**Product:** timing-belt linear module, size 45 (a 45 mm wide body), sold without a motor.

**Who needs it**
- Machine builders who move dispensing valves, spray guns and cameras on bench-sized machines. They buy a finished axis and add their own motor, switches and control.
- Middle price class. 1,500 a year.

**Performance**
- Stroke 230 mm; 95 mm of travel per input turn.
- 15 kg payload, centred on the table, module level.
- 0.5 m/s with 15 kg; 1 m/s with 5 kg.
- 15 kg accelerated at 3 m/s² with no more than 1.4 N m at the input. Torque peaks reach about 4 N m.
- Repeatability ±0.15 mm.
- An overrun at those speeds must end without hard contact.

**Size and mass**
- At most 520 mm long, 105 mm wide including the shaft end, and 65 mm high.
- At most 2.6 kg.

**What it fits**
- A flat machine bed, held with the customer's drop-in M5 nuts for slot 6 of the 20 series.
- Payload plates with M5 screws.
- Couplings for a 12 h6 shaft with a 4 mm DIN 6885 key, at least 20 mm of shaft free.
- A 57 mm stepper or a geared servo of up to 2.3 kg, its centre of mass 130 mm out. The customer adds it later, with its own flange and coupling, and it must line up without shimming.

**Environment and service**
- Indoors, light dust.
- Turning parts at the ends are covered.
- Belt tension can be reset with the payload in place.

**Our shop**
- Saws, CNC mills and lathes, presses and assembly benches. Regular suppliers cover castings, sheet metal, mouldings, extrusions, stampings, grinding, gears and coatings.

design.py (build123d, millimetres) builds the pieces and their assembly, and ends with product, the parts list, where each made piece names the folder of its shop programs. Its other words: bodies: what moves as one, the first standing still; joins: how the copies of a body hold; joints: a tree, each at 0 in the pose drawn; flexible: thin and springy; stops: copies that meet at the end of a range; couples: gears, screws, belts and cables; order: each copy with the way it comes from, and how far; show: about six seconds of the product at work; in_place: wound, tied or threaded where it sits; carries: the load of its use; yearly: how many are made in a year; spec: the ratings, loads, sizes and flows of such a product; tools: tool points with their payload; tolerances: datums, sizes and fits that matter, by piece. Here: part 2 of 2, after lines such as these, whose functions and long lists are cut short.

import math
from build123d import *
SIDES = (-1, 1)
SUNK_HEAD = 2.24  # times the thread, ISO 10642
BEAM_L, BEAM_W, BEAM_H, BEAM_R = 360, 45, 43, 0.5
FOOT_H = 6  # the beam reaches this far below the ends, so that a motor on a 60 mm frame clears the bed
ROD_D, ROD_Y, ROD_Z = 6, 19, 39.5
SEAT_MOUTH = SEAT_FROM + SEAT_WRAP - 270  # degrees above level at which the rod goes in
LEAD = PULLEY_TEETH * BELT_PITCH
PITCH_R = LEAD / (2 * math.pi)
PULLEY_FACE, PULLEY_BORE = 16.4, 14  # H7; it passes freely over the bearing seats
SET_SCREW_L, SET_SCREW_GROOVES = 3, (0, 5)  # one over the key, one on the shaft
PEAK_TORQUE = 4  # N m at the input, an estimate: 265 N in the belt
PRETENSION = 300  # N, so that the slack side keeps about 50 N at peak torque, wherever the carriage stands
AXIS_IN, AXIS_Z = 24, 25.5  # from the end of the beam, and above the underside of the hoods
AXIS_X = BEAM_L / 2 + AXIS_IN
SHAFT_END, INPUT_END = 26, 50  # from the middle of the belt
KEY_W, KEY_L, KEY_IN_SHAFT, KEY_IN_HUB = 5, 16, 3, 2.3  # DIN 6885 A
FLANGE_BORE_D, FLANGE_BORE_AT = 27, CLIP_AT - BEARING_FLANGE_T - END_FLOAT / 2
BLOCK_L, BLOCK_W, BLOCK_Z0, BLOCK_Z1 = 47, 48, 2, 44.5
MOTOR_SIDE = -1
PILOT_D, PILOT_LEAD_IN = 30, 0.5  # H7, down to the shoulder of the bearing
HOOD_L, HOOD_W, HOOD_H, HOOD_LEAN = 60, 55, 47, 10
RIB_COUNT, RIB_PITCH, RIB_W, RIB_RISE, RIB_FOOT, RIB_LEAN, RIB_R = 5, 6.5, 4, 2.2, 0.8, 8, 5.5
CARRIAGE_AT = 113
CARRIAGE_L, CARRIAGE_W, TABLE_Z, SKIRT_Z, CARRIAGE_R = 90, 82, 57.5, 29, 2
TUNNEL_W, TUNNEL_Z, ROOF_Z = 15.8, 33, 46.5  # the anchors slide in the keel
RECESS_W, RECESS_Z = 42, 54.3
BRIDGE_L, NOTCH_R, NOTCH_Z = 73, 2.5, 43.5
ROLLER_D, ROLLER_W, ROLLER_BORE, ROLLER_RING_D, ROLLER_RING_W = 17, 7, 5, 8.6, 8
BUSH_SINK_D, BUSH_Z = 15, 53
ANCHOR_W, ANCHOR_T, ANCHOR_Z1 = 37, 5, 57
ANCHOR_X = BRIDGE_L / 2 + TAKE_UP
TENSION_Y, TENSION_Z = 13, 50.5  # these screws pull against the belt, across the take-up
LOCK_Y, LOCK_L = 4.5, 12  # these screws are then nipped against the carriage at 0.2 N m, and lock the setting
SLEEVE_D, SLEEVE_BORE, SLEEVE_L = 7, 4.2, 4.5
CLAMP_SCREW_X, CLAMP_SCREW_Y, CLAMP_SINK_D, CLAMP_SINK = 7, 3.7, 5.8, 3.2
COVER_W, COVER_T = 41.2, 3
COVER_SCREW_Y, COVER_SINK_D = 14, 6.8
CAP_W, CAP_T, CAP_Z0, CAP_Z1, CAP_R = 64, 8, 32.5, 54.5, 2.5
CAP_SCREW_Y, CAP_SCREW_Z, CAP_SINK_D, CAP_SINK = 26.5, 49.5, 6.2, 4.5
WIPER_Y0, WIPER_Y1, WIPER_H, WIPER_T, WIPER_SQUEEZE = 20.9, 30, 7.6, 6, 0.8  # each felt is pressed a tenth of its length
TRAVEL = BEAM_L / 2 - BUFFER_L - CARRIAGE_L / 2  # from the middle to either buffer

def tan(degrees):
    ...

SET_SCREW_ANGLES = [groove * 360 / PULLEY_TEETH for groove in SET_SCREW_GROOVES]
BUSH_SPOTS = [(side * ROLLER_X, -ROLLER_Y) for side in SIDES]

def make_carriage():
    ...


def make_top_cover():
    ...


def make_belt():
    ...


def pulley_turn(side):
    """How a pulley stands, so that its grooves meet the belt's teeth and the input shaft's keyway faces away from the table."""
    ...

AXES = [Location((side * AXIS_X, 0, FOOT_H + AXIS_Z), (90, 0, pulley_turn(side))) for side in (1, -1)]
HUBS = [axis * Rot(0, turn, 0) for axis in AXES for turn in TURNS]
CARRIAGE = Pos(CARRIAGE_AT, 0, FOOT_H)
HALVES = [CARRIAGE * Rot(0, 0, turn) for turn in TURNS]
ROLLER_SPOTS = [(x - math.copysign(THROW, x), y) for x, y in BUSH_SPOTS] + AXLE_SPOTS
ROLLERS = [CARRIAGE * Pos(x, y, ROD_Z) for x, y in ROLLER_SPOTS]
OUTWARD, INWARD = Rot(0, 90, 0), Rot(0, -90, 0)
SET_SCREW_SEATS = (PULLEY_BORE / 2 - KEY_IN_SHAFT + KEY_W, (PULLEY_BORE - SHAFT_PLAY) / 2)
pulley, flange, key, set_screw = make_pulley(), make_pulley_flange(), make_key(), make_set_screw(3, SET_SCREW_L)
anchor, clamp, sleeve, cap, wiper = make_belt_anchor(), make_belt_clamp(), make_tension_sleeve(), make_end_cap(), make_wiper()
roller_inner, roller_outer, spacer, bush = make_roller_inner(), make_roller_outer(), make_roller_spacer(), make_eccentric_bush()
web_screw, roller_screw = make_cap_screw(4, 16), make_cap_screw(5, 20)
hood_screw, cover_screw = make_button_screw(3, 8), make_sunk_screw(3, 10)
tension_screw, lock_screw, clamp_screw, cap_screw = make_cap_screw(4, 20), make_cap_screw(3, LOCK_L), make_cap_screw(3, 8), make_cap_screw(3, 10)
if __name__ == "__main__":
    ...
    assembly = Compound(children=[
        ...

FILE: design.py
        *[axis * Pos(PULLEY_BORE / 2 - KEY_IN_SHAFT, 0, 0) * OUTWARD * key for axis in AXES],  # Key
        *[axis * pulley for axis in AXES],  # Pulley
        *[hub * Pos(0, 0, PULLEY_FACE / 2) * flange for hub in HUBS],  # Pulley flange
        *[axis * Rot(0, 0, angle) * Pos(seat + SET_SCREW_L, 0, 0) * OUTWARD * set_screw for axis in AXES for angle, seat in zip(SET_SCREW_ANGLES, SET_SCREW_SEATS)],  # Set screw
        Pos(0, 0, FOOT_H + AXIS_Z) * make_belt(),  # Belt-1
        CARRIAGE * make_carriage(),  # Carriage-1
        *[CARRIAGE * Location((x, y, BUSH_Z), (0, 0, 180 * (x > 0))) * bush for x, y in BUSH_SPOTS],  # Eccentric bush
        *[place * Pos(0, 0, ROLLER_RING_W / 2) * spacer for place in ROLLERS],  # Roller spacer
        *[place * roller_inner for place in ROLLERS],  # Roller inner ring
        *[place * roller_outer for place in ROLLERS],  # Roller
        *[place * Location((0, 0, -ROLLER_RING_W / 2), (180, 0, 0)) * roller_screw for place in ROLLERS],  # Roller screw
        *[half * anchor for half in HALVES],  # Belt anchor
        *[half * clamp for half in HALVES],  # Belt clamp
        *[half * Pos(CLAMP_SCREW_X, side * CLAMP_SCREW_Y, ROOF_Z - CLAMP_SINK) * clamp_screw for half in HALVES for side in SIDES],  # Clamp screw
        *[half * Pos(ANCHOR_X + ANCHOR_T, side * TENSION_Y, TENSION_Z) * OUTWARD * sleeve for half in HALVES for side in SIDES],  # Tension sleeve
        *[half * Pos(ANCHOR_X + ANCHOR_T + SLEEVE_L, side * TENSION_Y, TENSION_Z) * OUTWARD * tension_screw for half in HALVES for side in SIDES],  # Tension screw
        *[half * Pos(BRIDGE_L / 2 + LOCK_L, side * LOCK_Y, TENSION_Z) * OUTWARD * lock_screw for half in HALVES for side in SIDES],  # Lock screw
        CARRIAGE * Pos(0, 0, RECESS_Z) * make_top_cover(),  # Top cover-1
        *[CARRIAGE * Pos(0, side * COVER_SCREW_Y, RECESS_Z + COVER_T - (COVER_SINK_D - SUNK_HEAD * 3) / 2) * cover_screw for side in SIDES],  # Cover screw
        *[half * Pos(CARRIAGE_L / 2, 0, 0) * cap for half in HALVES],  # End cap
        *[half * Location(((CARRIAGE_L + WIPER_T) / 2, side * ROD_Y, ROD_Z), (90, side * 90, 0)) * wiper for half in HALVES for side in SIDES],  # Wiper
        *[half * Pos(CARRIAGE_L / 2 + CAP_T - CAP_SINK, side * CAP_SCREW_Y, CAP_SCREW_Z) * OUTWARD * cap_screw for half in HALVES for side in SIDES],  # Cap screw
    ])


def copies(name, *numbers):
    return [f"{name}-{n}" for n in numbers]


def made(folder, material, finish, **more):
    return {"folder": folder, "material": material, "finish": finish, **more}


def put(names, way, travel):
    return {"put": names, "from": way, "travel": travel}


def turning(name, n):
    """What turns with the shaft of end n."""
    pair = (2 * n - 1, 2 * n)
    return [f"{name}-1", f"Pulley-{n}", f"Key-{n}", *[c for piece in ("Pulley flange", "Set screw", "Bearing inner ring", "Shaft circlip") for c in copies(piece, *pair)]]


def anchor_steps(n, out):
    """An end of the belt is clamped to its anchor in the open, and goes into the keel with it; then the cap comes on from above."""
    pair = (2 * n - 1, 2 * n)
    return [{"group": f"anchor {n}", "steps": [{"put": [f"Belt clamp-{n}"]}, put([f"Belt anchor-{n}"], [0, 0, 1], 10), put(copies("Clamp screw", *pair), [0, 0, 1], 20)]},
            {"put": [f"@anchor {n}"], "path": [[out * 45, 0, 0], [0, 0, 20]]},
            put(copies("Tension sleeve", *pair), [out, 0, 0], 20), put(copies("Tension screw", *pair), [out, 0, 0], 35), put(copies("Lock screw", *pair), [out, 0, 0], 25),
            {"group": f"cap {n}", "steps": [{"put": [f"End cap-{n}"]}, put(copies("Wiper", *pair), [-out, 0, 0], 15)]},
            {"put": [f"@cap {n}"], "path": [[out * 10, 0, 0], [0, 0, 30]]}, put(copies("Cap screw", *pair), [out, 0, 0], 20)]


def bearing_steps(k, side):
    """Pressed by its inner ring to the shaft's shoulder."""
    return [put([f"Bearing outer ring-{k}", f"Bearing inner ring-{k}"], [0, side, 0], 40), put([f"Shaft circlip-{k}"], [0, side, 0], 35)]


def housing_steps(name, n, out):
    """Each end is built and tried on the bench, and is screwed to the beam as a unit."""
    near, far = pair = (2 * n - 1, 2 * n)
    return [{"group": f"pulley {n}", "steps": [{"put": [f"Pulley-{n}"]}, put([f"Pulley flange-{near}"], [0, -1, 0], 15), put([f"Pulley flange-{far}"], [0, 1, 0], 15)]},
            {"group": f"shaft {n}", "steps": [{"put": [f"{name}-1"]}, put([f"Key-{n}"], radial(n, 0), 10), *bearing_steps(near, -1)]},
            {"group": f"end {n}", "steps": [{"put": [f"Bearing block-{n}"]}, put(copies("Dowel", *pair), [-out, 0, 0], 15), put([f"Buffer-{n}"], [-out, 0, 0], 15),
                                            put([f"@pulley {n}"], [out, 0, 0], 55), put([f"@shaft {n}"], [0, -1, 0], 60), *bearing_steps(far, 1),
                                            *[put([f"Set screw-{k}"], radial(n, angle), 35) for k, angle in zip(pair, SET_SCREW_ANGLES)],
                                            put([f"Floor plate-{n}"], [0, 0, -1], 15), put(copies("Floor screw", *pair), [0, 0, -1], 15)]},
            put([f"@end {n}"], [out, 0, 0], 20), put(copies("Web screw", *range(4 * n - 3, 4 * n + 1)), [out, 0, 0], 65)]


def hood_steps(n):
    return [put([f"Left tray-{n}"], [0, 3 - 2 * n, 0], 35), put([f"Right tray-{n}"], [0, 2 * n - 3, 0], 35), put([f"Hood-{n}"], [0, 0, 1], 60),
            *[put(copies("Hood screw", k, k + 1), [0, side * (3 - 2 * n), 0], 15) for k, side in zip((4 * n - 3, 4 * n - 1), SIDES)]]


def radial(n, angle):
    a = math.radians(pulley_turn(3 - 2 * n) + angle)
    return [math.cos(a), 0, math.sin(a)]


ALL = (1, 2, 3, 4)
PROFILE, BLACK, RED = "aluminium 6063-T6", "#202022 anodised aluminium", "#a01418 anodised aluminium"
BEARING = "flanged ball bearing F6901-2RS C3, sealed, 12 x 24 x 6, flange 26.5 x 1.5"
TRACK_ROLLER = "grooved track roller bearing LFR 50/5-6, 5 x 17 x 8, for a 6 rod"

# The module is a bare axis: motor, driver, brake, limit switches, stop circuit, guards and cables are the user's, who bolts it down by its slots.
# To fit a motor, the drive end's hood and right tray come off and the knock-out is broken away; the flange is screwed to the block in the tray's place, and the hood goes back over its foot.
# Hood, cap, tension and lock screws have a nylon patch; all other screws go in with medium thread locker.
product = {
    "name": "Timing-belt linear module, size 45, 230 stroke",
    "yearly": 1500,
    "pieces": {
        "Beam": made("beam", PROFILE, BLACK, set=True),
        "Guide rod": made("guide_rod", "hardened shaft steel", "bright steel"),
        "Bearing block": made("bearing_block", PROFILE, BLACK),
        "Hood": made("hood", "ABS", "black plastic"),
        "Buffer": made("buffer", "TPU", "black rubber"),  # 95 Shore A
        "Left tray": made("left_tray", "ABS", "black plastic"),
        "Right tray": made("right_tray", "ABS", "black plastic"),
        "Floor plate": made("floor_plate", "galvanised steel DX51D", "zinc steel"),
        "Input shaft": made("input_shaft", "steel C45", "bright steel"),
        "Idler shaft": made("idler_shaft", "steel C45", "bright steel"),
        "Pulley": made("pulley", "aluminium 6061-T6", "aluminium", set=True),
        "Pulley flange": made("pulley_flange", "galvanised steel DX51D", "zinc steel"),
        "Carriage": made("carriage", PROFILE, BLACK),
        "Top cover": made("top_cover", PROFILE, BLACK),
        "Belt anchor": made("belt_anchor", PROFILE, RED),
        "Belt clamp": made("belt_clamp", PROFILE, "aluminium"),
        "Tension sleeve": made("tension_sleeve", "free-cutting steel 11SMnPb30", "blackened steel"),
        "Roller spacer": made("roller_spacer", "free-cutting steel 11SMnPb30", "blackened steel"),
        "Eccentric bush": made("eccentric_bush", "aluminium 7075-T6", RED),
        "End cap": made("end_cap", "PA6-GF30", "black plastic"),
        "Wiper": made("wiper", "felt", "grey felt"),
        "Belt": {"bought": "timing belt round-tooth 5 mm (HTD 5M), 15 wide, open, 885 long, polyurethane with steel cords", "material": "rubber", "finish": "#343434 rubber", "grams": 54, "flexible": True},
        "Bearing outer ring": {"bought": BEARING, "material": "bearing steel 100Cr6", "finish": "bright steel", "grams": 9},
        "Bearing inner ring": {"bought": BEARING, "material": "bearing steel 100Cr6", "finish": "bright steel", "grams": 3},
        "Roller": {"bought": TRACK_ROLLER, "material": "bearing steel 100Cr6", "finish": "bright steel", "grams": 7},
        "Roller inner ring": {"bought": TRACK_ROLLER, "material": "bearing steel 100Cr6", "finish": "bright steel", "grams": 2.4},
        "Shaft circlip": {"bought": "shaft circlip DIN 471 12 x 1, groove 11.5 x 1.1", "material": "spring steel", "finish": "blackened spring steel", "grams": 0.5},
        "Key": {"bought": "parallel key DIN6885 A 5 x 5 x 16, steel C45", "material": "steel C45", "finish": "bright steel", "grams": 2.9},
        "Set screw": {"bought": "ISO4026 M3x3"},
        "Web screw": {"bought": "ISO4762 M4x16"},
        "Dowel": {"bought": "ISO2338 3x10"},
        "Hood screw": {"bought": "ISO7380 M3x8", "finish": "zinc steel"},
        "Floor screw": {"bought": "ISO7380 M3x8", "finish": "zinc steel"},
        "Roller screw": {"bought": "ISO4762 M5x20", "finish": "blackened steel"},
        "Clamp screw": {"bought": "ISO4762 M3x8"},
        "Lock screw": {"bought": "ISO4762 M3x12", "finish": "zinc steel"},
        "Tension screw": {"bought": "ISO4762 M4x20", "finish": "zinc steel"},
        "Cover screw": {"bought": "ISO10642 M3x10", "finish": "blackened steel"},
        "Cap screw": {"bought": "ISO4762 M3x10", "finish": "blackened steel"},
    },
    "bodies": {
        "frame": ["Beam-1"],
        "carriage": ["Carriage-1", "Top cover-1",
                     *[c for piece in ("Eccentric bush", "Belt anchor", "Belt clamp", "Cover screw", "End cap") for c in copies(piece, 1, 2)],
                     *[c for piece in ("Roller spacer", "Roller inner ring", "Roller screw", "Clamp screw", "Tension sleeve", "Tension screw", "Lock screw", "Wiper", "Cap screw") for c in copies(piece, *ALL)]],
        "input shaft": turning("Input shaft", 1),
        "idler shaft": turning("Idler shaft", 2),
        **{f"roller {n}": [f"Roller-{n}"] for n in ALL},
    },
    "joins": [
        *[[f"Pulley flange-{n}", f"Pulley-{(n + 1) // 2}", "stake"] for n in ALL],
        *[[f"Guide rod-{n}", "Beam-1", "crimp"] for n in (1, 2)],
        *[[f"Buffer-{n}", f"Bearing block-{n}", "snap"] for n in (1, 2)],
        *[[f"Dowel-{n}", f"Bearing block-{(n + 1) // 2}", "press"] for n in ALL],
        *[[f"Bearing inner ring-{n}", "Input shaft-1" if n < 3 else "Idler shaft-1", "press"] for n in ALL],
        # The circlips are sprung into their grooves with pliers
        *[[f"Shaft circlip-{n}", "Input shaft-1" if n < 3 else "Idler shaft-1", "snap"] for n in ALL],
    ],
    "joints": [
        {"name": "travel", "type": "slide", "on": "frame", "moves": "carriage", "at": [CARRIAGE_AT, 0, FOOT_H + ROD_Z], "axis": [1, 0, 0], "range": [-TRAVEL - CARRIAGE_AT, TRAVEL - CARRIAGE_AT]},
        {"name": "input", "type": "hinge", "on": "frame", "moves": "input shaft", "at": [AXIS_X, 0, FOOT_H + AXIS_Z], "axis": [0, 1, 0], "range": [(end * TRAVEL - CARRIAGE_AT) * 360 / LEAD for end in SIDES]},
        {"name": "idler", "type": "hinge", "on": "frame", "moves": "idler shaft", "at": [-AXIS_X, 0, FOOT_H + AXIS_Z], "axis": [0, 1, 0]},  # the belt gives it the range of the input
        *[{"name": f"roller {n}", "type": "hinge", "on": "carriage", "moves": f"roller {n}", "at": [CARRIAGE_AT + x, y, FOOT_H + ROD_Z], "axis": [0, 0, 1]} for n, (x, y) in zip(ALL, ROLLER_SPOTS)],
    ],
    "stops": [{"joint": "travel", "at": TRAVEL - CARRIAGE_AT, "between": ["Carriage-1", "Buffer-1"]},
              {"joint": "travel", "at": -TRAVEL - CARRIAGE_AT, "between": ["Carriage-1", "Buffer-2"]}],
    "couples": [
        # The belt is open, not a loop on two wheels: both its ends are clamped to the sliding carriage
        {"follows": "travel", "drive": "input", "ratio": LEAD / 360, "between": ["Belt clamp-1", "Pulley-1"], "belt": "Belt-1"},
        {"follows": "idler", "drive": "travel", "ratio": 360 / LEAD, "between": ["Pulley-2", "Belt clamp-2"], "belt": "Belt-1"},
        *[{"follows": f"roller {n}", "drive": "travel", "between": [f"Roller-{n}", f"Guide rod-{(n + 1) // 2}"], "friction": True} for n in ALL],
    ],
    "tools": [{"on": "Carriage-1", "at": [CARRIAGE_AT, 0, FOOT_H + TABLE_Z], "payload_kg": 15}],
    "carries": [{"on": ["Carriage-1"], "newtons": 150}],
    "order": [
        {"put": ["Beam-1"]},
        *[put([f"Guide rod-{n}"], [0, side, tan(SEAT_MOUTH)], 15) for n, side in zip((1, 2), SIDES)],
        {"group": "carriage", "steps": [
            {"put": ["Carriage-1"]},
            put(copies("Eccentric bush", 1, 2), [0, 0, 1], 20),
            put(copies("Roller spacer", *ALL), [0, 0, -1], 25),
            *[put([f"Roller-{n}", f"Roller inner ring-{n}"], [0, 0, -1], 25) for n in ALL],
            put(copies("Roller screw", *ALL), [0, 0, -1], 35)]},
        put(["@carriage"], [1, 0, 0], 130),
        *anchor_steps(1, 1),
        *housing_steps("Input shaft", 1, 1), *housing_steps("Idler shaft", 2, -1),
        {"put": ["Belt-1"], "in_place": "threaded"},  # from the first anchor it is led through each end unit, and the beam, before that unit is screwed on
        *anchor_steps(2, -1),  # the tension screws then draw the belt to its pretension: its upper run sounds 126 Hz with the carriage on a buffer
        put(["Top cover-1"], [0, 0, 1], 15), put(copies("Cover screw", 1, 2), [0, 0, 1], 20),
        *hood_steps(1), *hood_steps(2),
    ],
    "show": [{"move": {"input": stop * 360 / LEAD}, "seconds": seconds} for stop, seconds in ((-228, 2), (-150, 0.8), (-75, 0.8), (0, 0.8), (-113, 0.9), (0, 0.9))],
    "tolerances": {"Bearing block": {"features": [{"at": [AXIS_IN, MOTOR_SIDE * (FLANGE_BORE_AT + BLOCK_W / 2) / 2, AXIS_Z], "d": PILOT_D, "size": "H7", "position": 0.03}]}},  # the motor's pilot
    "spec": {
        "grams": 2200,
        "size": [2 * (BEAM_L / 2 + HOOD_L + RIB_FOOT), INPUT_END + CARRIAGE_W / 2, FOOT_H + TABLE_Z],
        "mates": [["Carriage-1", "M5"], ["Bearing block-1", "M4"]],
        "work": [{"drive": "input", "by": "motor", "out": "travel", "travel": 2 * TRAVEL, "newtons": 70, "rated": 1400}],  # 15 kg at 3 m/s2 with a margin of 1.5; the 1.4 N m is what the user's motor must give
        "loads": [{"joint": "input", "newton_metres": PEAK_TORQUE},
                  {"on": "Belt clamp-1", "newtons": PRETENSION + 1000 * PEAK_TORQUE / PITCH_R, "way": [1, 0, 0]}],  # the tight side at peak torque
    },
}
